**Kick-off: vacuum wand set for 300 mm wafers**

Operators at inspection benches lift single wafers out of open carriers. We need a hand-held vacuum wand set, with a coiled hose and a holder, that runs on house vacuum. Plan for 3,000 sets a year at a works cost of about 120 euros, tooling spread over three years.

**Wafer and carrier**
- SEMI wafers: 300 x 0.775 mm, 128 g, at 10 mm pitch, front edges level with the carrier's mouth.
- Touch the back face only, within 55 mm of the edge and 40 mm of width. Whatever goes behind the wafer: 4 mm thick at most.
- At 60 kPa, hold against three times the wafer's own peeling moment, in any attitude.
- A wafer lifted level must not droop onto the next.

**Hand**
- Carrying can last minutes. A tired or slipping finger must not drop the wafer.
- Release within 1 s, at a finger force of 2.5 to 7 N.
- Fingers stay 75 mm from the wafer's edge.
- Wand without hose: 60 g at most.
- It survives 5 N in any direction where it touches the wafer.
- The wafer-touching part scratches in time. It must change by hand, at a straight pull of 15 to 50 N.

**Station**
- Vacuum 60 to 80 kPa below the room, through flexible tube of 3.2 mm bore. Each wand may draw 20 l/min.
- Reach 1.2 m; a 10 N tug must not part the hose.
- Ground point within 400 mm of the supply tube. Wafer to ground: 10⁵ to 10⁹ Ω.
- Holder footprint 30 x 40 mm at most, over two M3 holes 18 mm apart. Parked, the wafer-touching face must touch nothing.

**Environment**
- ISO class 3 cleanroom, 15 to 30 °C, wafers up to 100 °C, wiping with dilute isopropanol.

**Design reasoning**

**What a wafer held by its edge asks**

The wafer weighs only 1.26 N, but I may touch it only near its edge, so its centre hangs far out. If the wafer hangs below the wand, it peels about the rear of the contact face, 149 mm from its centre: 1.26 × 0.149 = 0.19 N·m. Three times that is 0.56 N·m.

I choose a paddle 39 mm wide and 52 mm long, which leaves 3 mm for a hand that places it too deep. A flat rim 1.4 mm wide seals on the wafer. Inside it, nine ribs 1 mm wide, level with the rim, support the wafer, and the grooves between them are 0.6 mm deep. Counting only the open grooves, about 1,220 mm², 60 kPa gives 73 N. That acts 25 mm from the rim's edge, so the paddle resists 1.84 N·m.

**Droop decides the neck and the plastic**

The paddle is 3.45 mm thick, in a gap of 9.2 mm between wafers. The neck behind it stays outside the carrier, so it need not be thin. It has to be long, though: 67 mm from handle to paddle puts the front of the button 88 mm from the wafer's edge.

A flat neck 13.5 mm wide, at the full 4 mm allowed, has a second moment of 72 mm⁴. Under about 225 N·mm over 41.5 mm, at 8 GPa, it turns 0.016 rad, which drops the wafer's far edge 5.3 mm before anything else gives. A flat blade 40 mm wide would be stiff enough, but takes about 2.6 times the plastic in that length, and this is the dearest plastic in the set. So I make the neck a deep beam, 6.8 mm falling to 5.4 mm, with its depth on the underside. Two flutes from above keep the walls even and leave a rib round the air duct. Its second moment is about 180 mm⁴, and the same sum gives 2.1 mm.

The tip is dissipative PEEK with carbon fibre, 8 GPa or more. It stands the 100 °C wafer. With ramp and run-out included I estimate 3.5 mm of droop. Polycarbonate, at about 2.4 GPa, would turn that into nearly 12 mm, more than the gap.

**A finger that may slip**

A press-to-hold valve saves air, but the operator must press for minutes, and a slip drops the wafer. I make the valve normally open: the paddle grips as soon as it covers the wafer, and a press lets go. The price is that a parked wand draws air all the time. The narrowest bore is the 1.6 mm duct, 2.0 mm². Choked air at 0.2 l/s per mm² gives 24 l/min as a ceiling, and duct friction should bring it to about 15.

The valve is one O-ring on the button's stem, moving 1.5 mm between two 90° cone seats. Up, it seals the stem against the room and keeps the button in. Down, it shuts off the supply, and room air enters past the stem. The ring lands on its seats instead of sliding along a bore, which suits a cleanroom. If the thumb presses harder, the stem's end lands on the pocket floor 0.15 mm later and spares the ring.

The spring is 0.4 mm stainless wire, 3.6 mm outside, nine coils, about 0.76 N/mm. Pressed in by 6.35 mm at rest it gives 4.8 N, and 6.0 N at the end of the stroke. The vacuum's pull on the 5.5 mm seat is at most 23.8 mm² × 0.08 = 1.9 N, so the valve always reopens.

**The handle and its joints**

The body has a square nose for the tip with a finger stop round it, a valve head with a guard for the button, a faceted barrel and a round seat for the grip. It holds about 8.6 cm³. In stainless steel that is 68 g, over the limit by itself. Aluminium would pass on mass, but every handle would need its crossing bores machined from bar. At 9,000 handles over the tooling period I mould it in dissipative polycarbonate, with two axial cores and a valve core, and machine only the socket and the two threaded ports.

Rigid press fits would keep polycarbonate under stress and invite crazing, so the tip's 6.57 mm stem slides into a reamed 6.6 mm socket. Two conductive O-rings, squeezed 20%, seal it, grip it and carry charge. A collar at the stem's root bears bending in the socket's 8 mm mouth, and a key on the nose sets the paddle's face to the button's side.

A stainless barb screws into the tail. The grip is a soft dissipative TPU sleeve that slides up over the hose joint and stops on the barb's hexagon. It runs 9.5 mm past the barb and ends in a bell mouth, which eases the hose's bend.

**Hose, ground and holder**

The hose is a stock coil of dissipative polyurethane, 4.76 x 3.18 mm. Its 36 turns hold about 2.5 m of tube. At the supply end a stainless double barb joins it to the house tube and carries an M5 stud for a 500 mm ground lead, so the lead stays on the bench.

A cradle for the whole 245 mm wand cannot fit a 40 mm footprint. My holder, 24.5 x 35 mm, carries only the valve head between two cheeks, and the grip's end rests on the bench. The wand lies 7.5° nose up, with its wide nose just ahead of the cheeks so that it cannot slide back.

**Making it**

Tip, body, grip, holder and button are injection moulded. The tip's long duct starts from a moulded pilot and is gun drilled; its stem is turned and its face lapped. The guide plug is turned so that thread, seat and guide bore come from one chucking. Barb and adapter are turned from 10 mm hexagon bar and passivated. The spring is coiled from stainless wire. Hose, O-rings, washer and nut are bought.

For assembly, the button's stem goes through the guide plug and the valve ring locks it there, which makes a cartridge. The spring drops into the body and the cartridge screws in after it. Then come the socket rings and the barb. The grip waits on the hose while the hose is pushed over the barb, then slides up. Adapter, lead, washer and nut follow, and the tip last.

**Check against the brief**

- Contact area: met; 39 mm wide, about 52 mm in from the edge.
- Thickness: met at the right depth, 3.45 mm. Missed if the hand goes the full 3 mm too deep: the neck's run-out then brings 4.1 mm behind the wafer, so it must end 3 mm nearer the handle, and the droop be worked out again.
- Hold: met by calculation against peel, 1.84 N·m against 0.56. With the wand held on edge, only friction stops the wafer turning on the paddle. A paddle of 35 x 48 mm with 1.7 mm ribs would be too small for that: 42 N at a mean 15 mm and a friction of 0.2 to 0.3 resists 0.13 to 0.19 N·m, against 0.16 from the weight. Mine, with 73 N at a mean 17 mm, resists 0.25 to 0.37 N·m. That holds the wafer, but misses three times its moment, 0.47 N·m, which takes a friction of 0.38. The area allowed is nearly used up, so the paddle needs a face with more grip; the hold on edge is to be tested and the friction measured.
- Droop: to be tested, and the weakest point. To the 3.5 mm I add 2 to 3 mm for stem, socket play and paddle, and then the wafer's own sag, in a 9.2 mm gap. A softer PEEK grade would use it up.
- Slipping finger: met only for a finger that slips off; nothing is pressed while carrying. An accidental press does release the wafer, so a guard stands before and behind the button, level with its top. A flat thing laid across cannot press the button, but a thumb between the guards still can. They are 13 mm apart, where a thumb tip of 10 mm radius sinks 2.4 mm, more than the stroke. A thumb laid flat would lean on them and have to push harder, so their height is to be tried with gloved thumbs. One that slips in between would still drop the wafer. That stays open: the guards must stand higher than the button, by as much as those trials show. At 7 mm wide they clear the holder's slot and leave a thin spanner, 8 mm wide over its jaws, swings of about 65° at the sides. The guide plug therefore has six flats, which need 60°; two would need half turns. A spanner 10 mm wide would get only about 45°, so this one is made for the job.
- Release: to be tested. The vent, about 1.0 mm², has only some 1.1 cm³ to fill, but a lapped face can cling.
- Button force: met, 2.9 N at the start with a wafer on and 80 kPa, to 6.0 N pressed without vacuum.
- Finger distance: met for fingers round the handle. The button's front is 88 mm from the wafer's edge. The nose comes within 67 mm, so a collar 22 mm across stands round it, about 4 mm proud of its sides and clear of the holder. It stops a finger 79 mm from the wafer's edge, and even the collar's front is 76 mm away. A thumb lying on the button's guards, which stand 1.7 mm higher, could still slide over it, so that is to be tried with gloved thumbs too; if one does, the collar must rise above the guards.
- Mass: met, about 41 g: tip 15, body 10, grip 7, barb 8, valve 1.
- 5 N at the paddle: met in bending, even at the paddle's front, with about 23 MPa in the stem behind its collar and 10 MPa in the barrel at the grip, where PEEK bears about 100 MPa and polycarbonate 60. A forward pull rests on the O-rings' grip, to be tested with the next point.
- Tip pull: to be tested; I expect 20 to 40 N.
- Supply: the tube fits. The draw is to be tested, about 15 l/min expected.
- Reach: met in length, since 1.2 m draws the coils to half their tube. The 10 N tug is to be tested.
- Ground: the lead reaches; the resistance is to be tested on the whole path. The hose governs it: with its straight ends it is about 2.9 m long, and so thin a tube then has about 2,900 times its plastic's resistivity in Ω·cm. To stay under 10⁹ Ω it must be ordered below 3 × 10⁵ Ω·cm, which "dissipative" alone doesn't promise.
- Holder: met, 24.5 x 35 mm, holes at 18 mm; the paddle hangs at least 30 mm above the bench.
- Room temperature, hot wafers, wiping and ISO class 3: to be tested; the materials are chosen for them, but the button slides acetal on acetal, which wears more than a mixed pair, so the guide plug should change to another plastic before the particle test.
- Cost: not costed, so the 120 euros aren't shown; the pieces, and five moulds spread over 9,000 sets, are to be priced before release. The moulded handle, the narrow PEEK neck and the stock hose serve it.

design.py (build123d, millimetres) builds the pieces and their assembly, and ends with product, the parts list, where each made piece names the folder of its shop programs. Its other words: bodies: what moves as one, the first standing still; joins: how the copies of a body hold; joints: a tree, each at 0 in the pose drawn; after: joints that move first; holds_by: the pair that keeps a setting, or hand, or load; lifts_off: kept on by its weight, or free to be pulled out; flexible: thin and springy; stops: copies that meet at the end of a range; springs: their two ends; order: each copy with the way it comes from, and how far; show: about six seconds of the product at work; comes_out: pulls right out; along: threaded on before the wire is fixed; tube: a soft hose that may be pinched shut; slings: cloth or cord fast to two bodies; yearly: how many are made in a year; spec: the ratings, loads, sizes and flows of such a product; harnesses: wires and cables with their ends, holds and runs, cut to length.

FILE: design.py
"""Vacuum wand set for 300 mm wafers: paddle tip, valve handle, coiled hose and holder."""
from math import cos, radians, sin, sqrt, tan, tau

from build123d import *


# Handle pieces: y runs toward the paddle and z toward the button, from where the valve crosses the barrel's axis.
DRAFT, CORE_DRAFT = 1, 0.5
EDGE = 0.8
LEAD_IN, LEAD_ANGLE = 0.3, 30
CORD, PORT_CORD, GLAND_DEPTH = 1.5, 1, 0.8  # O-rings; a gland is this share of its cord deep

# Body
BARREL, BARREL_FACET = 10, 2.9
HEAD_TOP, HEAD_BACK, BLEND_BACK = 5.5, -5, -14
NOSE_W, NOSE_H, NOSE_BACK, NOSE_FRONT = 13.5, 13, 11.5, 26.5
SHANK_D, SHANK_FRONT, TAIL = 12.3, -40, -76  # the grip's seat
BEAD_H, BEAD_Y, BEAD_ON, BEAD_OFF = 0.25, -44, 2, 1  # snaps into a groove in the grip, with a ramp each way
BORE_D, BORE_END = 6.8, -7
PORT_D, FRONT_PORT_Z, REAR_PORT_Z = 1.8, 1.1, -1.7  # above and below the valve seat at z = 0
POCKET_D, POCKET_DEPTH, NEST_D, NEST_DEPTH = 4.7, 4.2, 3.9, 7.4  # the spring's pocket
BOSS_D, BOSS_DEPTH, PLUG_BOSS_D = 8, 8.9, 9.8
SINK_W, SINK_DEPTH = 4.5, 3.5  # the head is cored from below
GUARD_W, GUARD_T, GUARD_Y, GUARD_R = 7, 2.6, 7.8, 0.5  # before and behind the button, level with its top
STOP_D, STOP_T, STOP_Y = 22, 3, 16  # a collar round the nose keeps fingers 75 mm from the wafer
TAIL_THREAD, TAIL_PITCH, TAIL_TAPPED, TAIL_DRILLED = 8, 1, 20.5, 24  # M8 x 1 port
TAIL_RING_D, TAIL_RELIEF_D, TAIL_GLAND_L = 6.5, 6.7, 2.2  # its O-ring lies in the barb's thread relief
TAIL_GLAND_D = TAIL_RELIEF_D + 2 * GLAND_DEPTH * PORT_CORD

# Valve: plug, button and both rings unscrew as one cartridge
PLUG_THREAD, PLUG_PITCH, PLUG_TAPPED = 7, 0.5, 4.7  # M7 x 0.5, at 0.05 N m
PLUG_RING_D, PLUG_RELIEF_D, PLUG_GLAND_L = 6, 6.2, 1.3  # its O-ring lies in the thread relief
PLUG_GLAND_D, CHAMBER_D = PLUG_RELIEF_D + 2 * GLAND_DEPTH * PORT_CORD, PLUG_THREAD - PLUG_PITCH
FLANGE_D, FLANGE_H = 9.4, 1
GUIDE_D, SLEEVE_D, SLEEVE_AF, SLEEVE_TOP = 4, 7, 6, 3.6  # the guide reaches up into the button, and has spanner flats
BUTTON_D, BUTTON_H, BUTTON_TOP, BUTTON_R = 10, 4, 12.7, 1.2  # pressed home, the head stands clear of the plug and leaves the vent open
DISH_R, DISH_DEPTH, PIP_D = 20, 0.25, 1.6
BUTTON_WALL, BUTTON_ROOF, BUTTON_ROOT_R = 1.1, 1.4, 0.3
VENT_PLAY = 0.15  # room air passes the stem here to free the wafer
GROOVE_D, COLLAR_D, COLLAR_H, PILOT_D = 2.7, 3.6, 1, 2.5
VALVE_RING_D, STROKE, OVERTRAVEL = 2.5, 1.5, 0.15  # pressed harder, the spring's pilot lands on the nest's floor
SEAT_D = 5.5  # both seats are 90 degree cones; the upper one wedges the ring into its groove, which keeps the button in
SQUEEZE = 0.15  # of the 60 Shore A ring in each seat
RING_PROUD = (CORD / 2 - SQUEEZE) * sqrt(2) - (SEAT_D - VALVE_RING_D - CORD) / 2
RING_Z = STROKE + RING_PROUD
PLUG_L = HEAD_TOP - RING_Z - RING_PROUD
COLLAR_Z, PILOT_Z = RING_Z - CORD / 2 - COLLAR_H, STROKE + OVERTRAVEL - NEST_DEPTH
SPRING_D, SPRING_WIRE, SPRING_COILS, SPRING_FREE = 3.6, 0.4, 9, 13.6
SPRING_L = COLLAR_Z + NEST_DEPTH

SOCKET_D, SOCKET_L, MOUTH_D, MOUTH_L, STEM_PLAY = 6.6, 15.5, 8, 4, 0.03
REAM_STOCK, REAM_SHORT = 0.15, 0.6  # what a reamer leaves at the floor
STEM_D, STEM_L, STEM_END_D, STEM_LEAD = SOCKET_D - STEM_PLAY, 14.7, 5.6, 1.4
STEADY_D, STEADY_L, STEADY_END = MOUTH_D - STEM_PLAY, 3, 3.7  # the stem's root bears the wafer's moment in the socket's mouth
SOCKET_RING_D, GLAND_L, GLAND_YS = 6.5, 2, (NOSE_FRONT - 6.2, NOSE_FRONT - 9.4)
GLAND_D = STEM_D + 2 * GLAND_DEPTH * CORD
KEY_W, KEY_H, KEY_L, KEY_Z = 2.2, 1.8, 1.5, -5.4  # on the nose: it sets the paddle's face to the button's side

# Tip, with y from its shoulder
RAMP_END, PADDLE_START, PADDLE_L, PADDLE_W, PADDLE_R, FLARE_R = 18.5, 67, 52, 39, 7, 3.5
SHOULDER_ANGLE = 25
RAMP_R, NECK_HALF = 10, 1.6
ROOT_DEPTH, HEEL_DEPTH, NECK_END = 5.2, 3.8, 60  # the neck is a deep beam; it runs out before the paddle, which alone enters the carrier
FLUTE_W, FLUTE_X = 2.9, 3.5
FLUTE_FLOOR = 2.4  # thick
FACE_Z, PAD_INSET, RIM, RECESS = 1.85, 0.9, 1.4, 0.6  # the paddle is 3.45 thick, for SEMI 300 mm carriers at 10 mm pitch
RIBS, RIB_PITCH, RIB_W, CHANNEL = 9, 3.6, 1, 1.5
DUCT_D, DUCT_CORE_D, DUCT_CORE_END, DUCT_PILOT_END = 1.6, 3.2, 10, 15  # the core ends in an on-size pilot for the gun drill
INLET_D, INLET_FLOOR, INLET_INSET = 2, -0.5, 1.3
INLET_Y = PADDLE_START + PAD_INSET + RIM + INLET_INSET
HOLLOW_W, HOLLOW_X, HOLLOW_END, TIP_WALL = 2.4, 3.9, 16, 1.8  # the ramp is cored from below
KEYWAY_TOP, KEYWAY_END = -4.1, 32  # it runs on, to core the rib under the duct

# Grip
GRIP_D, GRIP_FRONT, GRIP_BACK, GRIP_R, GRIP_MOUTH_D, GRIP_NOSE_L = 15.5, -39, -99.5, 3, 13.2, 3.5
GRIP_STRETCH, GRIP_ROOM_D = 0.25, 9  # it slides up over the hose joint until it meets the barb's hexagon
THROAT_D, BELL_D, THROAT_Y = 5, 6, GRIP_BACK + 4  # a bell mouth behind the barb eases the hose's bend

# Holder, with y from its low end
HOLDER_W, HOLDER_L, HOLDER_H, HOLDER_LOW, SLOPE_L = 24.5, 35, 30.5, 16, 18.5
HOLDER_ARCH_R, HOLDER_CORNER_R, HOLDER_EDGE_R = 4.5, 2.5, 1.5
SLOT_W, SLOT_FLOOR = BARREL + 0.2, 6
HOLDER_WALL, SADDLE_T = 2, 2.6
FIXING_D, FIXING_SINK_D, FIXING_BOSS_D, FIXING_Y, FIXING_PITCH = 3.4, 6.8, 7.6, 8, 18  # for ISO 10642 M3 screws

# Fittings for tube of 1/8 inch bore
HEX_AF, HEX_ROUND_D, BARB_HEX_H, BARB_THREAD_L, BARB_THROAT_D, DRILL_POINT = 10, 11, 3, 18.5, 4, 140
BARB_D, RIDGE_D, BARB_TIP_D, RIDGES, RIDGE_PITCH, BARB_L = 3.3, 3.8, 2.9, 3, 2.8, 11
STUD_D, STUD_PITCH, STUD_L, STUD_RELIEF_D, STUD_RELIEF_L, ADAPTER_HEX_H = 5, 0.8, 7.5, 3.9, 1.2, 5  # M5
STUD_PILOT_L = 1.15  # centres lug and washer
NUT_AF, NUT_H, LUG_T = 8, 4.7, 0.8  # ISO 4032 M5 on the ground lead's ring terminal, at 1 N m
WASHER_D, WASHER_BORE, WASHER_T = 10, 5.3, 0.5  # DIN 137 M5

# Hose: a stock heat-set coil
HOSE_D, COIL_R, COIL_TURNS = 4.76, 11, 36
HOSE_BORE, HOSE_GAP = 3.18, 0.5  # 1/8 inch bore
COIL_LAY = [(-86, 16.5), (-82.5, 60.5), (-77.5, 99.5), (-67.5, 131.5), (-52, 157.5), (-38, 169.5), (-22.5, 168.5),
            (-14, 156), (-19, 138.5), (-34.5, 115), (-56, 88), (-77.5, 51), (-77.5, 3.5)]  # the loop's inner side, at every third turn
SUPPLY_TAIL = [(-80, -66, 8), (-91.5, -45, 12), (-99.5, -25, 17), (-103, -8.5, 20.5), (-101.5, 4, 23.5), (-95, 10.5, 24), (-88.5, 14, 20.5)]
WAND_TAIL = [(-74, -1.5, 6.5), (-65, -6.5, 3.5), (-45.5, -19, 2.6), (-24, -30, 2.6), (-1, -34.5, 2.6), (24.5, -28.5, 2.6), (43, -15.5, 2.7), (56.5, 2.5, 3.5), (64, 21, 5.3)]

# As the set lies on the bench: the head on the holder's saddle, the grip's end on the bench
TILT, YAW, VALVE_X, VALVE_Y, HOLDER_Y = 7.5, 4, 59, 135, -24.5
VALVE_Z = GRIP_R - (GRIP_BACK + GRIP_R) * sin(radians(TILT)) + (GRIP_D / 2 - GRIP_R) * cos(radians(TILT))
STATION = Pos(VALVE_X, VALVE_Y) * Rot(Z=YAW)
WAND = STATION * Pos(Z=VALVE_Z) * Rot(X=TILT)
BARB_AT = WAND * Pos(Y=TAIL) * Rot(X=90)
ADAPTER_AT = Pos(-55, -98, HEX_AF / 2) * Rot(Z=220) * Rot(X=90)
GROUND_LEAD_L, GROUND_LEAD_END = 500, (5, -86, 1)  # it lies in two loose turns
GROUND_LEAD_LAY = [(5 + (38 - k / 2) * sin(k * tau / 8), -116 + (38 - k / 2) * cos(k * tau / 8), 1) for k in range(16)]


def lean(length, angle=DRAFT):
    return length * tan(radians(angle))


def across(y):
    """The plane square to the wand at y, facing the tail."""
    return Plane.XZ.offset(-y)


def section(y, width, top, bottom, corner, edge=chamfer):
    """A section of the handle, drafted both ways from the parting at z = 0."""
    with BuildSketch(across(y)) as outline:
        side = [(width / 2 - lean(abs(z)), z) for z in (bottom, 0, top)]
        Polygon(*side, *[(-x, z) for x, z in reversed(side)], align=None)
        edge([v for v in outline.vertices() if abs(v.Y) > 1], corner)
    return outline.sketch


def half_profile(steps, plane=Plane.XZ):
    """The face between an axis and a list of (diameter, place along the axis), to be revolved."""
    with BuildSketch(plane) as profile:
        with BuildLine():
            Polyline((0, steps[0][1]), *[(d / 2, at) for d, at in steps], (0, steps[-1][1]), close=True)
        make_face()
    return profile.sketch


def shank_d(y):
    return SHANK_D - 2 * lean(SHANK_FRONT - y, CORE_DRAFT)


def barb_steps(root):
    """The ridged hose stem, from its tip down to z = root."""
    tip, flank = root + BARB_L, (RIDGE_D - BARB_D) / 2
    steps = [(BARB_TIP_D, tip)]
    for ridge in range(1, RIDGES + 1):
        z = tip - ridge * RIDGE_PITCH
        steps += [(RIDGE_D, z + 2 * flank), (RIDGE_D, z + flank), (BARB_D, z)]
    return steps + [(BARB_D, root)]


def shank_steps(front, back):
    """The grip's seat with its bead."""
    seat = [(0, front), (0, BEAD_Y + BEAD_OFF), (BEAD_H, BEAD_Y), (0, BEAD_Y - BEAD_ON), (0, back)]
    return [(shank_d(y) + 2 * proud, y) for proud, y in seat]


def stem_steps(stock=0):
    """The tip's stem, from its end up to the shoulder at 0."""
    steps = [(STEM_END_D, -STEM_L), (STEM_D, STEM_LEAD - STEM_L), (STEM_D, -STEADY_END), (STEADY_D, -STEADY_L), (STEADY_D, 0)]
    return [(d + 2 * stock, y) for d, y in steps]


def valve_room():
    """The valve's chamber, seat and spring pocket."""
    with BuildPart() as room:
        revolve(half_profile([(CHAMBER_D + 2 * lean(HEAD_TOP, CORE_DRAFT), HEAD_TOP), (CHAMBER_D, 0), (SEAT_D, 0), (POCKET_D, (POCKET_D - SEAT_D) / 2),
                              (POCKET_D - 2 * lean(POCKET_DEPTH), -POCKET_DEPTH), (NEST_D + 2 * lean(NEST_DEPTH - POCKET_DEPTH), -POCKET_DEPTH - LEAD_IN),
                              (NEST_D, -NEST_DEPTH)]))
    return room.part


def cored_passage(d, mouth, end, port_z):
    """A drafted bore along the handle, with a port from its end into the valve."""
    with BuildPart() as room:
        revolve(half_profile([(d, mouth), (d - 2 * lean(abs(mouth - end), CORE_DRAFT), end)], Plane.XY), Axis.Y)
        with BuildSketch(across(0)), Locations((0, port_z)):
            Circle(PORT_D / 2)
        extrude(amount=-end, taper=-CORE_DRAFT)
    return room.part


def rear_room():
    return cored_passage(BORE_D, TAIL, BORE_END, REAR_PORT_Z)


def front_room():
    return cored_passage(SOCKET_D - 2 * REAM_STOCK, NOSE_FRONT, NOSE_FRONT - SOCKET_L, FRONT_PORT_Z)


def make_body(machined=True):
    half = BARREL / 2
    with BuildPart() as body:
        # Nose, valve head, octagonal barrel and the grip's seat
        extrude(section(NOSE_FRONT, NOSE_W, NOSE_H / 2, -NOSE_H / 2, EDGE, fillet), NOSE_FRONT - NOSE_BACK)
        for side in (1, -1):
            split(bisect_by=Plane((0, NOSE_BACK, 0), z_dir=(0, 1, lean(side))))
        extrude(section(NOSE_FRONT, BARREL, HEAD_TOP, -half, EDGE), NOSE_FRONT - HEAD_BACK)
        octagon = section(BLEND_BACK, BARREL, half, -half, BARREL_FACET)
        loft([section(HEAD_BACK, BARREL, HEAD_TOP, -half, EDGE), octagon], ruled=True)
        extrude(octagon, BLEND_BACK - SHANK_FRONT)
        revolve(half_profile(shank_steps(SHANK_FRONT, TAIL), Plane.XY), Axis.Y)
        # The tip's key and the plug's boss
        with BuildSketch(across(NOSE_FRONT)), Locations((0, KEY_Z)):
            RectangleRounded(KEY_W, KEY_H, LEAD_IN)
        extrude(amount=-KEY_L, taper=2 * DRAFT)
        with BuildSketch():
            Circle(PLUG_BOSS_D / 2)
        extrude(amount=HEAD_TOP, taper=DRAFT)
        # The button's guard and the finger stop
        with BuildSketch(), Locations((0, GUARD_Y), (0, -GUARD_Y)):
            RectangleRounded(GUARD_W, GUARD_T, 2 * GUARD_R)
        extrude(amount=BUTTON_TOP, taper=DRAFT)
        fillet(body.faces().group_by(Axis.Z)[-1].edges(), GUARD_R)
        flank = [(BARREL, STOP_T / 2), (STOP_D - 2 * EDGE, STOP_T / 2 - LEAD_IN), (STOP_D, STOP_T / 2 - LEAD_IN - EDGE)]
        revolve(half_profile([*[(d, STOP_Y - t) for d, t in flank], *[(d, STOP_Y + t) for d, t in reversed(flank)]], Plane.ZY), Axis.Y)
        # Under the head: the spring's boss and a cored pocket
        with BuildSketch():
            Circle(BOSS_D / 2)
        extrude(amount=-BOSS_DEPTH, taper=DRAFT)
        with BuildSketch(Plane.XY.offset(SINK_DEPTH - half)), Locations((0, (BOSS_D / 2 + NOSE_BACK - 1) / 2)):
            RectangleRounded(SINK_W, SINK_W, EDGE)
        extrude(amount=-half, taper=-DRAFT, mode=Mode.SUBTRACT)
        add([valve_room(), rear_room(), front_room()], mode=Mode.SUBTRACT)
        if machined:
            # The plug's port, the tail port and the socket, each with a lead-in for its O-rings
            with Locations((0, 0, HEAD_TOP)):
                CounterSinkHole(PLUG_GLAND_D / 2, PLUG_GLAND_D / 2 + LEAD_IN, PLUG_GLAND_L, 2 * LEAD_ANGLE)
                Hole(PLUG_THREAD / 2, PLUG_TAPPED)
            with Locations(across(TAIL)):
                CounterSinkHole(TAIL_GLAND_D / 2, TAIL_GLAND_D / 2 + LEAD_IN, TAIL_GLAND_L, 2 * LEAD_ANGLE)
                Hole(TAIL_THREAD / 2, TAIL_TAPPED)
                Hole((TAIL_THREAD - TAIL_PITCH) / 2, TAIL_DRILLED)
            with Locations(across(NOSE_FRONT).reverse()):
                CounterSinkHole(MOUTH_D / 2, MOUTH_D / 2 + LEAD_IN, MOUTH_L - REAM_SHORT, 2 * LEAD_ANGLE)
                Hole((MOUTH_D - REAM_STOCK) / 2, MOUTH_L)
                CounterBoreHole((SOCKET_D - REAM_STOCK) / 2, SOCKET_D / 2, SOCKET_L - REAM_SHORT, SOCKET_L)
            with BuildSketch(*[across(y) for y in GLAND_YS]):
                Circle(GLAND_D / 2)
            extrude(amount=GLAND_L / 2, both=True, mode=Mode.SUBTRACT)
    return body.part


def make_tip(stock=0):
    """With stock on its face and stem, the tip as moulded, before its duct is drilled."""
    top, end, middle = NOSE_H / 2, PADDLE_START + PADDLE_L, PADDLE_START + PADDLE_L / 2
    with BuildPart() as tip:
        # Ramp, neck and paddle, from their plan and their side view
        with BuildSketch() as plan:
            shoulder = PADDLE_START + PADDLE_R - lean(PADDLE_R, 45 - SHOULDER_ANGLE / 2)
            side = [(NOSE_W / 2, -1), (NOSE_W / 2, shoulder - lean((PADDLE_W - NOSE_W) / 2, SHOULDER_ANGLE)), (PADDLE_W / 2, shoulder), (PADDLE_W / 2, end)]
            Polygon(*side, *[(-x, y) for x, y in reversed(side)], align=None)
            fillet(plan.vertices().filter_by_position(Axis.Y, PADDLE_START, end), PADDLE_R)
            fillet(plan.vertices().group_by(Axis.Y)[1], FLARE_R)
        extrude(amount=NOSE_H, taper=DRAFT)
        mirror(about=Plane.XY)
        with BuildSketch(Plane.YZ) as side_view:
            Polygon((0, -top), (RAMP_END, -ROOT_DEPTH), (NECK_END, -HEEL_DEPTH), (PADDLE_START, -NECK_HALF), (end + 1, -NECK_HALF),
                    (end + 1, NECK_HALF), (RAMP_END, NECK_HALF), (0, top), align=None)
            fillet(side_view.vertices().filter_by_position(Axis.X, 1, end), RAMP_R)
        extrude(amount=PADDLE_W, both=True, mode=Mode.INTERSECT)
        flats = tip.faces().filter_by(lambda f: abs(f.normal_at().Z) > 0.5)
        fillet(flats.edges().filter_by(lambda e: abs(e.center().X) > 1 or e.center().Y > middle), EDGE)
        # Two flutes leave a rib round the duct and a rail at each side
        with BuildPart(mode=Mode.SUBTRACT):
            with BuildSketch(Plane.XY.offset(FACE_Z)), Locations((0, (RAMP_END + PADDLE_START) / 2)), GridLocations(2 * FLUTE_X, 0, 2, 1):
                RectangleRounded(FLUTE_W, PADDLE_START - RAMP_END - EDGE, EDGE)
            extrude(amount=-top, taper=2 * DRAFT)
            extrude(Pos(Z=FLUTE_FLOOR) * side_view.sketch, PADDLE_W, both=True, mode=Mode.INTERSECT)
        # Two hollows and the keyway core the ramp, up to the cross wall that the gate feeds
        with BuildPart(mode=Mode.SUBTRACT):
            with BuildSketch(Plane.XY.offset(-top)), Locations((0, (TIP_WALL + HOLLOW_END) / 2)), GridLocations(2 * HOLLOW_X, 0, 2, 1):
                RectangleRounded(HOLLOW_W, HOLLOW_END - TIP_WALL, EDGE)
            extrude(amount=NOSE_H, taper=DRAFT)
            split(bisect_by=Plane((0, 0, top - TIP_WALL), z_dir=(0, top - NECK_HALF, RAMP_END)), keep=Keep.BOTTOM)
        with BuildSketch(Plane.XY.offset(KEYWAY_TOP)):
            RectangleRounded(HOLLOW_W, 2 * KEYWAY_END, EDGE)
        extrude(amount=-top, taper=-CORE_DRAFT, mode=Mode.SUBTRACT)
        # The wafer lies on a raised rim and on ribs level with it
        with BuildSketch(Plane.XY.offset(NECK_HALF)), Locations((0, middle)):
            pad = RectangleRounded(PADDLE_W - 2 * PAD_INSET, PADDLE_L - 2 * PAD_INSET, PADDLE_R - PAD_INSET)
        extrude(amount=FACE_Z + stock - NECK_HALF)
        with BuildSketch(Plane.XY.offset(FACE_Z - RECESS)):
            offset(pad, -RIM)
            reach = PADDLE_L / 2 - PAD_INSET - RIM - CHANNEL
            for rib in range(-(RIBS // 2), RIBS // 2 + 1):
                corner = CHANNEL if abs(rib) == RIBS // 2 else 0
                inlet = CHANNEL if rib == 0 else 0
                with Locations((rib * RIB_PITCH, middle + inlet / 2)):
                    SlotOverall(2 * (reach - corner) - inlet, RIB_W, rotation=90, mode=Mode.SUBTRACT)
        extrude(amount=RECESS + stock, mode=Mode.SUBTRACT)
        # Stem, duct and inlet
        revolve(half_profile(stem_steps(stock), Plane.XY), Axis.Y)
        core = [(DUCT_CORE_D, -STEM_L), (DUCT_CORE_D - 2 * lean(STEM_L + DUCT_CORE_END, CORE_DRAFT), DUCT_CORE_END),
                (DUCT_D, DUCT_CORE_END + 1), (DUCT_D - 2 * lean(DUCT_PILOT_END - DUCT_CORE_END - 1, CORE_DRAFT), DUCT_PILOT_END)]
        revolve(half_profile(core, Plane.XY), Axis.Y, mode=Mode.SUBTRACT)
        with Locations((0, INLET_Y, FACE_Z)):
            Hole(INLET_D / 2, FACE_Z - INLET_FLOOR)
        if not stock:
            with Locations(across(0)):
                Hole(DUCT_D / 2, INLET_Y)
    return tip.part


def make_grip():
    stop, room_end = TAIL - BARB_HEX_H, THROAT_Y + 1
    bore = [*[(d - GRIP_STRETCH, y) for d, y in shank_steps(GRIP_FRONT, stop)],
            (GRIP_ROOM_D, stop), (GRIP_ROOM_D - 2 * lean(stop - room_end), room_end), (THROAT_D, THROAT_Y)]
    with BuildPart() as grip:
        with BuildSketch() as profile:
            with BuildLine():
                inside = Polyline((GRIP_MOUTH_D / 2, GRIP_FRONT), *[(d / 2, y) for d, y in bore])
                outside = Polyline((BELL_D / 2, GRIP_BACK), (GRIP_D / 2, GRIP_BACK), (GRIP_D / 2, GRIP_FRONT - GRIP_NOSE_L))
                TangentArc(inside @ 1, outside @ 0, tangent=(0, -1))
                TangentArc(outside @ 1, inside @ 0, tangent=(0, 1))
            make_face()
            fillet(profile.vertices().sort_by_distance((GRIP_D / 2, GRIP_BACK, 0))[0], GRIP_R)
        revolve(axis=Axis.Y)
    return grip.part


def make_holder():
    half, rise = HOLDER_W / 2, HOLDER_H - HOLDER_LOW
    slope = Plane((0, 0, HOLDER_LOW), z_dir=(0, -rise, SLOPE_L))
    under_head = Plane(Pos(0, -HOLDER_Y, VALVE_Z) * Rot(X=TILT) * Pos(Z=-BARREL / 2))
    with BuildPart() as holder:
        # An arched block whose near end slopes down
        with BuildSketch(), Locations((0, HOLDER_L / 2)):
            Rectangle(HOLDER_W, HOLDER_L)
        extrude(amount=HOLDER_H, taper=DRAFT)
        fillet(holder.edges().filter_by(Axis.Y).group_by(Axis.Z)[-1], HOLDER_ARCH_R)
        split(bisect_by=slope, keep=Keep.BOTTOM)
        fillet(holder.faces().sort_by(Axis.Y)[0].edges().filter_by(Axis.X, reverse=True), HOLDER_CORNER_R)
        fillet(holder.faces().filter_by(slope).edges(), HOLDER_EDGE_R)
        fillet(holder.faces().sort_by(Axis.Y)[-1].edges().sort_by(Axis.Z)[1:], HOLDER_EDGE_R)
        # The slot between the cheeks; its far wall is the saddle for the valve head
        with BuildPart(mode=Mode.SUBTRACT):
            with BuildSketch(Plane.XZ) as slot, Locations((0, SLOT_FLOOR)):
                Polygon((-SLOT_W / 2, 0), (SLOT_W / 2, 0), (SLOT_W / 2 + lean(HOLDER_H), HOLDER_H), (-SLOT_W / 2 - lean(HOLDER_H), HOLDER_H), align=None)
                fillet(slot.vertices().group_by(Axis.Y)[0], HOLDER_EDGE_R)
            extrude(amount=-HOLDER_L)
            with BuildPart(mode=Mode.SUBTRACT):
                with BuildSketch(), Locations((0, HOLDER_L)):
                    Rectangle(HOLDER_W, 2 * SADDLE_T)
                extrude(amount=HOLDER_H, taper=DRAFT)
                split(bisect_by=under_head, keep=Keep.BOTTOM)
        cheeks = holder.faces().filter_by(GeomType.PLANE).filter_by(lambda f: abs(f.normal_at().X) > 0.9 and abs(f.center().X) < SLOT_W)
        fillet(cheeks.edges().group_by(Axis.Z)[-1], EDGE)
        # Cored from below, round two screw bosses
        with BuildPart(mode=Mode.SUBTRACT) as hollow:
            with BuildSketch(), Locations((0, HOLDER_L / 2)):
                Rectangle(HOLDER_W - 2 * HOLDER_WALL, HOLDER_L - 2 * HOLDER_WALL)
            extrude(amount=HOLDER_H - HOLDER_WALL, taper=DRAFT)
            fillet(hollow.edges().filter_by(Axis.Y).group_by(Axis.Z)[-1], HOLDER_ARCH_R - HOLDER_WALL)
            split(bisect_by=slope.offset(-HOLDER_WALL), keep=Keep.BOTTOM)
            fillet(hollow.faces().filter_by(lambda f: abs(f.normal_at().Y) > 0.5).edges().filter_by_position(Axis.Z, 1, HOLDER_H), EDGE)
            with BuildSketch(Plane.XY.offset(SLOT_FLOOR - HOLDER_WALL)):
                Rectangle(SLOT_W + 2 * HOLDER_WALL, 2 * HOLDER_L)
            extrude(amount=HOLDER_H, taper=-CORE_DRAFT, mode=Mode.SUBTRACT)
            with BuildSketch(Plane.XY.offset(SLOT_FLOOR - HOLDER_WALL)), Locations((0, FIXING_Y), (0, FIXING_Y + FIXING_PITCH)):
                Circle(FIXING_BOSS_D / 2)
            extrude(amount=-SLOT_FLOOR, taper=DRAFT, mode=Mode.SUBTRACT)
        with Locations((0, FIXING_Y, SLOT_FLOOR), (0, FIXING_Y + FIXING_PITCH, SLOT_FLOOR)):
            CounterSinkHole(FIXING_D / 2, FIXING_SINK_D / 2, counter_sink_angle=90)
    return holder.part


def make_button(grooved=True):
    stem, rim, roof = GUIDE_D - VENT_PLAY, BUTTON_TOP - BUTTON_H, BUTTON_TOP - BUTTON_ROOF
    skirt, shoulder = BUTTON_D - 2 * BUTTON_WALL, RING_Z + CORD / 2
    with BuildPart() as button:
        # A hollow head on its stem, with the spring's collar and pilot
        revolve(half_profile([(BUTTON_D - 2 * lean(BUTTON_H), BUTTON_TOP), (BUTTON_D, rim), (skirt, rim), (skirt - 2 * lean(roof - rim), roof),
                              (stem, roof), (stem - 2 * lean(roof - shoulder, CORE_DRAFT), shoulder), (COLLAR_D, shoulder), (COLLAR_D, COLLAR_Z),
                              (PILOT_D, COLLAR_Z), (PILOT_D - 2 * lean(COLLAR_Z - PILOT_Z), PILOT_Z)]))
        fillet(button.edges().filter_by(GeomType.CIRCLE).group_by(Axis.Z)[-2], BUTTON_ROOT_R)
        fillet(button.edges().sort_by(Axis.Z)[-1], BUTTON_R)
        chamfer(button.edges().sort_by(Axis.Z)[0], LEAD_IN)
        # The thumb's dish, with the gate's pip in its middle
        with Locations((0, 0, BUTTON_TOP - DISH_DEPTH)):
            Sphere(DISH_R, align=(Align.CENTER, Align.CENTER, Align.MIN), mode=Mode.SUBTRACT)
            Cylinder(PIP_D / 2, DISH_DEPTH)
        if grooved:
            with BuildSketch(Plane.XY.offset(shoulder)):
                Circle(GUIDE_D / 2)
                Circle(GROOVE_D / 2, mode=Mode.SUBTRACT)
            extrude(amount=-CORD, mode=Mode.SUBTRACT)
    return button.part


def make_plug():
    with BuildPart() as plug:
        revolve(half_profile([*[(d, -z) for d, z in PLUG_SHANK], (FLANGE_D, 0), (FLANGE_D, FLANGE_H)]))
        with BuildSketch():
            Circle(SLEEVE_D / 2)
            RegularPolygon(SLEEVE_AF / 2, 6, major_radius=False, mode=Mode.INTERSECT)
        extrude(amount=SLEEVE_TOP)
        with Locations(Plane.XY.offset(-PLUG_L).reverse()):
            CounterSinkHole(GUIDE_D / 2, SEAT_D / 2, counter_sink_angle=90)
    return plug.part


def hexagon(height):
    """The spanner flats of a fitting, with their corners turned off."""
    with BuildPart() as flats:
        with BuildSketch():
            RegularPolygon(HEX_AF / 2, 6, major_radius=False)
            Circle(HEX_ROUND_D / 2, mode=Mode.INTERSECT)
        extrude(amount=height)
    return flats.part


def thread_steps(d, pitch, length, relief_d, relief_l):
    """A male thread with its chamfer and relief, from its end down to the shoulder at 0."""
    return [(d - 1.4 * pitch, length), (d, length - 0.7 * pitch), (d, relief_l), (relief_d, relief_l), (relief_d, 0)]


PLUG_SHANK = thread_steps(PLUG_THREAD, PLUG_PITCH, PLUG_L, PLUG_RELIEF_D, PLUG_GLAND_L)
BARB_THREAD = thread_steps(TAIL_THREAD, TAIL_PITCH, BARB_THREAD_L, TAIL_RELIEF_D, TAIL_GLAND_L)
ADAPTER_STUD = [*[(d, z + STUD_PILOT_L) for d, z in thread_steps(STUD_D, STUD_PITCH, STUD_L - STUD_PILOT_L, STUD_RELIEF_D, STUD_RELIEF_L)],
                (STUD_D, STUD_PILOT_L), (STUD_D, 0)]


def make_hose_barb():
    with BuildPart() as barb:
        add(hexagon(BARB_HEX_H))
        revolve(half_profile(barb_steps(BARB_HEX_H)))
        revolve(half_profile([(d, -z) for d, z in BARB_THREAD]))
        Hole(PORT_D / 2)
        throat = [(BARB_THROAT_D, -BARB_THREAD_L), (BARB_THROAT_D, 0), (PORT_D, lean((BARB_THROAT_D - PORT_D) / 2, 90 - DRILL_POINT / 2))]
        revolve(half_profile(throat), mode=Mode.SUBTRACT)
    return barb.part


def make_ground_adapter():
    with BuildPart() as adapter:
        add(hexagon(ADAPTER_HEX_H))
        revolve(half_profile(barb_steps(ADAPTER_HEX_H)))
        revolve(half_profile([(d, -z) for d, z in barb_steps(STUD_L) + ADAPTER_STUD]))
        Hole(PORT_D / 2)
    return adapter.part


def make_ground_nut():
    with BuildPart() as nut:
        with BuildSketch():
            RegularPolygon(NUT_AF / 2, 6, major_radius=False)
        extrude(amount=NUT_H)
        Hole(STUD_D / 2)
    return nut.part


def make_lock_washer():
    # Curved when free, and drawn as the nut flattens it
    with BuildPart() as washer:
        with BuildSketch():
            Circle(WASHER_D / 2)
            Circle(WASHER_BORE / 2, mode=Mode.SUBTRACT)
        extrude(amount=WASHER_T)
    return washer.part


def make_spring():
    # The room that its coils take
    with BuildPart() as spring:
        with BuildSketch():
            Circle(SPRING_D / 2)
            Circle(SPRING_D / 2 - SPRING_WIRE, mode=Mode.SUBTRACT)
        extrude(amount=SPRING_L)
    return spring.part


def make_o_ring(bore, cord):
    with BuildPart() as ring:
        Torus((bore + cord) / 2, cord / 2)
    return ring.part


def point(place, x=0, y=0, z=0):
    return (place * Pos(x, y, z)).position


def way(place, x=0, y=0, z=0):
    return point(place, x, y, z) - place.position


def hose_path():
    """The hose's centre line from the adapter's tip to the grip's end: a right-hand coil wound along its lay, between two tails."""
    spans, steps = len(COIL_LAY) - 1, 8 * COIL_TURNS
    lay = Edge.make_spline([Vector(p) for p in COIL_LAY], parameters=list(range(spans + 1))).geom_adaptor()
    coil = []
    for step in range(steps + 1):
        along, angle = spans * step / steps, tau * COIL_TURNS * step / steps
        outward = Vector(0, 0, 1).cross(Vector(lay.DN(along, 1))).normalized()
        coil.append(Vector(lay.Value(along)) + outward * COIL_R * (1 - cos(angle)) + (0, 0, HOSE_D / 2 + COIL_R * (1 - sin(angle))))
    return Edge.make_spline([point(ADAPTER_AT, z=ADAPTER_HEX_H + BARB_L), *SUPPLY_TAIL, *coil, *WAND_TAIL, point(WAND, y=GRIP_BACK)],
                            [way(ADAPTER_AT, z=1), way(BARB_AT, z=-1)], scale=False)


def make_hose():
    free = hose_path()
    path = Wire([Edge.make_line(point(ADAPTER_AT, z=ADAPTER_HEX_H + HOSE_GAP), free @ 0),
                 *[free.trim(k / COIL_TURNS, (k + 1) / COIL_TURNS) for k in range(COIL_TURNS)],
                 Edge.make_line(free @ 1, point(BARB_AT, z=BARB_HEX_H + HOSE_GAP))])
    with BuildPart() as hose:
        with BuildSketch(*[Plane(path @ end, z_dir=path % end) for end in (0, 1)]) as ends:
            Circle(HOSE_D / 2)
            Circle(HOSE_BORE / 2, mode=Mode.SUBTRACT)
        skins = [face for rim in ends.sketch.faces()[0].wires() for face in Shell.sweep(rim, path).faces()]
        add(Solid(Shell(skins + ends.sketch.faces())), clean=False)
    return hose.part


if __name__ == "__main__":
    socket_ring = make_o_ring(SOCKET_RING_D, CORD)
    assembly = Compound(children=[
        STATION * Location((0, HOLDER_Y, 0)) * make_holder(),  # Holder-1
        WAND * make_body(),  # Body-1
        WAND * make_grip(),  # Grip-1
        WAND * Location((0, NOSE_FRONT, 0)) * make_tip(),  # Tip-1
        *[WAND * Location((0, y, 0), (90, 0, 0)) * socket_ring for y in GLAND_YS],  # Socket O-ring
        WAND * make_button(),  # Button-1
        WAND * Location((0, 0, HEAD_TOP)) * make_plug(),  # Guide plug-1
        WAND * Location((0, 0, HEAD_TOP - PLUG_GLAND_L + PORT_CORD / 2)) * make_o_ring(PLUG_RING_D, PORT_CORD),  # Plug O-ring-1
        WAND * Location((0, 0, RING_Z)) * make_o_ring(VALVE_RING_D, CORD),  # Valve O-ring-1
        WAND * Location((0, 0, -NEST_DEPTH)) * make_spring(),  # Spring-1
        BARB_AT * make_hose_barb(),  # Hose barb-1
        BARB_AT * Location((0, 0, -TAIL_GLAND_L / 2)) * make_o_ring(TAIL_RING_D, PORT_CORD),  # Barb O-ring-1
        Location() * make_hose(),  # Coiled hose-1
        ADAPTER_AT * make_ground_adapter(),  # Ground adapter-1
        ADAPTER_AT * Location((0, 0, -LUG_T - WASHER_T)) * make_lock_washer(),  # Lock washer-1
        ADAPTER_AT * Location((0, 0, -LUG_T - WASHER_T - NUT_H)) * make_ground_nut(),  # Ground nut-1
    ])

AHEAD, BACK, UP, DOWN = way(WAND, y=1), way(WAND, y=-1), way(WAND, z=1), way(WAND, z=-1)
SUPPLY = way(ADAPTER_AT, z=-1)
PADDLE_MIDDLE = point(WAND, y=NOSE_FRONT + PADDLE_START + PADDLE_L / 2, z=FACE_Z)

product = {
    "name": "Vacuum wand set with coiled hose",
    "yearly": 3000,
    "pieces": {
        "Tip": {"folder": "tip", "material": "PEEK ESD", "finish": "#3a3631 plastic"},  # a carbon-fibre grade of 8 GPa or more
        "Body": {"folder": "body", "material": "PC ESD", "finish": "#2b2c30 plastic",
                 "threads": [{"male": False, "d": TAIL_THREAD, "pitch": TAIL_PITCH, "from": [0, TAIL + TAIL_GLAND_L, 0], "to": [0, TAIL + TAIL_TAPPED, 0]},
                             {"male": False, "d": PLUG_THREAD, "pitch": PLUG_PITCH, "from": [0, 0, HEAD_TOP - PLUG_GLAND_L], "to": [0, 0, HEAD_TOP - PLUG_TAPPED]}]},
        "Grip": {"folder": "grip", "material": "TPU", "finish": "#5c83a8 plastic"},  # a dissipative grade of 70 Shore A
        "Holder": {"folder": "holder", "material": "PC ESD", "finish": "#262b31 plastic"},
        "Button": {"folder": "button", "material": "acetal (POM)", "finish": "#0a6cf0 plastic"},
        "Guide plug": {"folder": "guide_plug", "material": "acetal (POM)", "finish": "black plastic",
                       "threads": [{"male": True, "d": PLUG_THREAD, "pitch": PLUG_PITCH, "from": [0, 0, -PLUG_GLAND_L], "to": [0, 0, -PLUG_L]}]},
        "Spring": {"folder": "spring", "material": "stainless steel 304", "finish": "stainless steel"},
        "Hose barb": {"folder": "hose_barb", "material": "stainless steel 303", "finish": "stainless steel",
                      "threads": [{"male": True, "d": TAIL_THREAD, "pitch": TAIL_PITCH, "from": [0, 0, -TAIL_GLAND_L], "to": [0, 0, -BARB_THREAD_L]}]},
        "Ground adapter": {"folder": "ground_adapter", "material": "stainless steel 303", "finish": "stainless steel"},
        "Coiled hose": {"bought": "antistatic polyurethane coiled hose 3/16 x 1/8 inch", "material": "TPU", "finish": "#009df5 plastic", "flexible": True, "tube": HOSE_D, "grams": 34},  # a dissipative grade
        "Valve O-ring": {"bought": "ORING 2.5x1.5, 60 Shore A", "material": "rubber FKM", "finish": "black rubber"},
        "Socket O-ring": {"bought": "ORING 6.5x1.5, conductive carbon-filled compound under 1e6 ohm cm, 70 Shore A", "material": "rubber FKM", "finish": "black rubber"},
        "Plug O-ring": {"bought": "ORING 6x1", "material": "rubber FKM"},
        "Barb O-ring": {"bought": "ORING 6.5x1", "material": "rubber FKM"},
        "Lock washer": {"bought": "DIN137 M5", "material": "stainless spring steel 301", "finish": "stainless steel"},
        "Ground nut": {"bought": "ISO4032 M5", "material": "stainless steel 304", "finish": "stainless steel"},
    },
    "bodies": {
        "holder": ["Holder-1", "Coiled hose-1", "Ground adapter-1", "Lock washer-1", "Ground nut-1"],
        "wand": ["Body-1", "Grip-1", "Tip-1", "Socket O-ring-1", "Socket O-ring-2", "Guide plug-1", "Plug O-ring-1", "Spring-1", "Hose barb-1", "Barb O-ring-1"],
        "button": ["Button-1", "Valve O-ring-1"],
    },
    "joins": [
        *[[f"Socket O-ring-{n}", held, "press"] for n in (1, 2) for held in ("Body-1", "Tip-1")],
        ["Grip-1", "Body-1", "press"],
        ["Coiled hose-1", "Hose barb-1", "press"], ["Coiled hose-1", "Ground adapter-1", "press"],  # stretched over ridges
    ],
    "slings": [["Coiled hose-1", "holder", "wand"]],  # like a cord, it bends between the adapter on the bench and the wand, and ends the wand's reach
    "joints": [
        {"name": "lift", "type": "slide", "on": "holder", "moves": "wand", "at": point(WAND), "axis": [0, 0, 1], "range": [0, 20],
         "lifts_off": True, "comes_out": True, "holds_by": "hand"},  # clear of the holder, the hand carries it freely as far as the hose reaches
        {"name": "release", "type": "slide", "on": "wand", "moves": "button", "at": point(WAND, z=HEAD_TOP), "axis": DOWN, "range": [0, STROKE]},
    ],
    "stops": [{"joint": "lift", "at": 0, "between": ["Body-1", "Holder-1"]},
              {"joint": "release", "at": 0, "between": ["Valve O-ring-1", "Guide plug-1"]},
              {"joint": "release", "at": STROKE, "between": ["Valve O-ring-1", "Body-1"]}],
    "springs": [{"copy": "Spring-1", "from": ["wand", point(WAND, z=-NEST_DEPTH)], "to": ["button", point(WAND, z=COLLAR_Z)]}],
    "order": [
        {"put": ["Holder-1"]},
        {"group": "valve", "steps": [
            {"put": ["Button-1"]},
            {"put": ["Guide plug-1"], "from": DOWN, "travel": 18},
            {"put": ["Plug O-ring-1"], "from": DOWN, "travel": 14},
            {"put": ["Valve O-ring-1"], "from": DOWN, "travel": 10}]},
        {"group": "barb", "steps": [
            {"put": ["Hose barb-1"]},
            {"put": ["Barb O-ring-1"], "from": AHEAD, "travel": 22}]},
        {"group": "wand", "steps": [
            {"put": ["Body-1"]},
            {"put": ["Spring-1"], "from": UP, "travel": 15},
            {"put": ["@valve"], "from": UP, "travel": 15},
            {"put": ["Socket O-ring-2"], "from": AHEAD, "travel": 14},
            {"put": ["Socket O-ring-1"], "from": AHEAD, "travel": 10},
            {"put": ["@barb"], "from": BACK, "travel": 22},
            {"put": ["Coiled hose-1"], "from": BACK, "travel": 12},
            {"put": ["Grip-1"], "along": "Coiled hose-1"},  # it waits on the hose's tail until the joint is made
            {"put": ["Ground adapter-1"], "from": SUPPLY, "travel": 12},
            {"put": ["Lock washer-1"], "from": SUPPLY, "travel": 20},
            {"put": ["Ground nut-1"], "from": SUPPLY, "travel": 20},
            {"put": ["Tip-1"], "from": AHEAD, "travel": 18}]},
        {"put": ["@wand"], "from": UP, "travel": 25},
    ],
    "harnesses": [{  # the adapter's ground lead
        "name": "Ground lead", "after": "Ground adapter-1",
        "ends": {"lug": {"on": "Ground adapter-1", "by": "ring M5", "at": point(ADAPTER_AT), "out": way(ADAPTER_AT, x=-1), "row": SUPPLY},
                 "station": {"by": "open", "at": GROUND_LEAD_END, "out": [-1, 0, 0]}},
        "runs": [["lug", GROUND_LEAD_L, *GROUND_LEAD_LAY, "station"]],
        "wires": [["ESD ground", "lug.1", "station.1", "AWG20 green-yellow"]]}],
    "show": [{"move": {"lift": 20}, "seconds": 1.5}, {"move": {"release": STROKE}, "seconds": 0.8}, {"move": {"release": 0}, "seconds": 0.7},
             {"move": {"release": STROKE}, "seconds": 0.8}, {"move": {"release": 0}, "seconds": 0.7}, {"move": {"lift": 0}, "seconds": 1.5}],
    "spec": {
        "wafer": 300, "mbar": 200, "range_c": [15, 30],
        "mates": [["Tip-1", "end effector 300", PADDLE_MIDDLE, UP],
                  ["Holder-1", f"holes {FIXING_PITCH}"],
                  ["Ground adapter-1", "hose barb 3.2", point(ADAPTER_AT, z=-STUD_L - BARB_L), SUPPLY]],
        "loads": [{"on": "Tip-1", "newtons": 5, "way": AHEAD, "at": PADDLE_MIDDLE},
                  {"on": "Tip-1", "newtons": 5, "way": DOWN, "at": PADDLE_MIDDLE}],
        "vacuum": ["Tip-1", "Socket O-ring-1", "Socket O-ring-2", "Body-1", "Guide plug-1", "Plug O-ring-1", "Button-1", "Valve O-ring-1", "Spring-1",
                   "Barb O-ring-1", "Hose barb-1", "Coiled hose-1", "Ground adapter-1"],
        "work": [{"drive": "release", "by": "finger", "out": "release", "travel": STROKE}],
        "flows": [{"of": "vacuum", "bar": 0.8, "in": point(ADAPTER_AT, z=1 - STUD_L - BARB_L), "out": point(WAND, y=NOSE_FRONT + INLET_Y, z=FACE_Z - RECESS - LEAD_IN),
                   "open": {"release": 0}, "shut": {"release": STROKE}, "bore": 1.5}],  # the pressure is below the room's, so the air runs from the paddle to the supply
    },
}
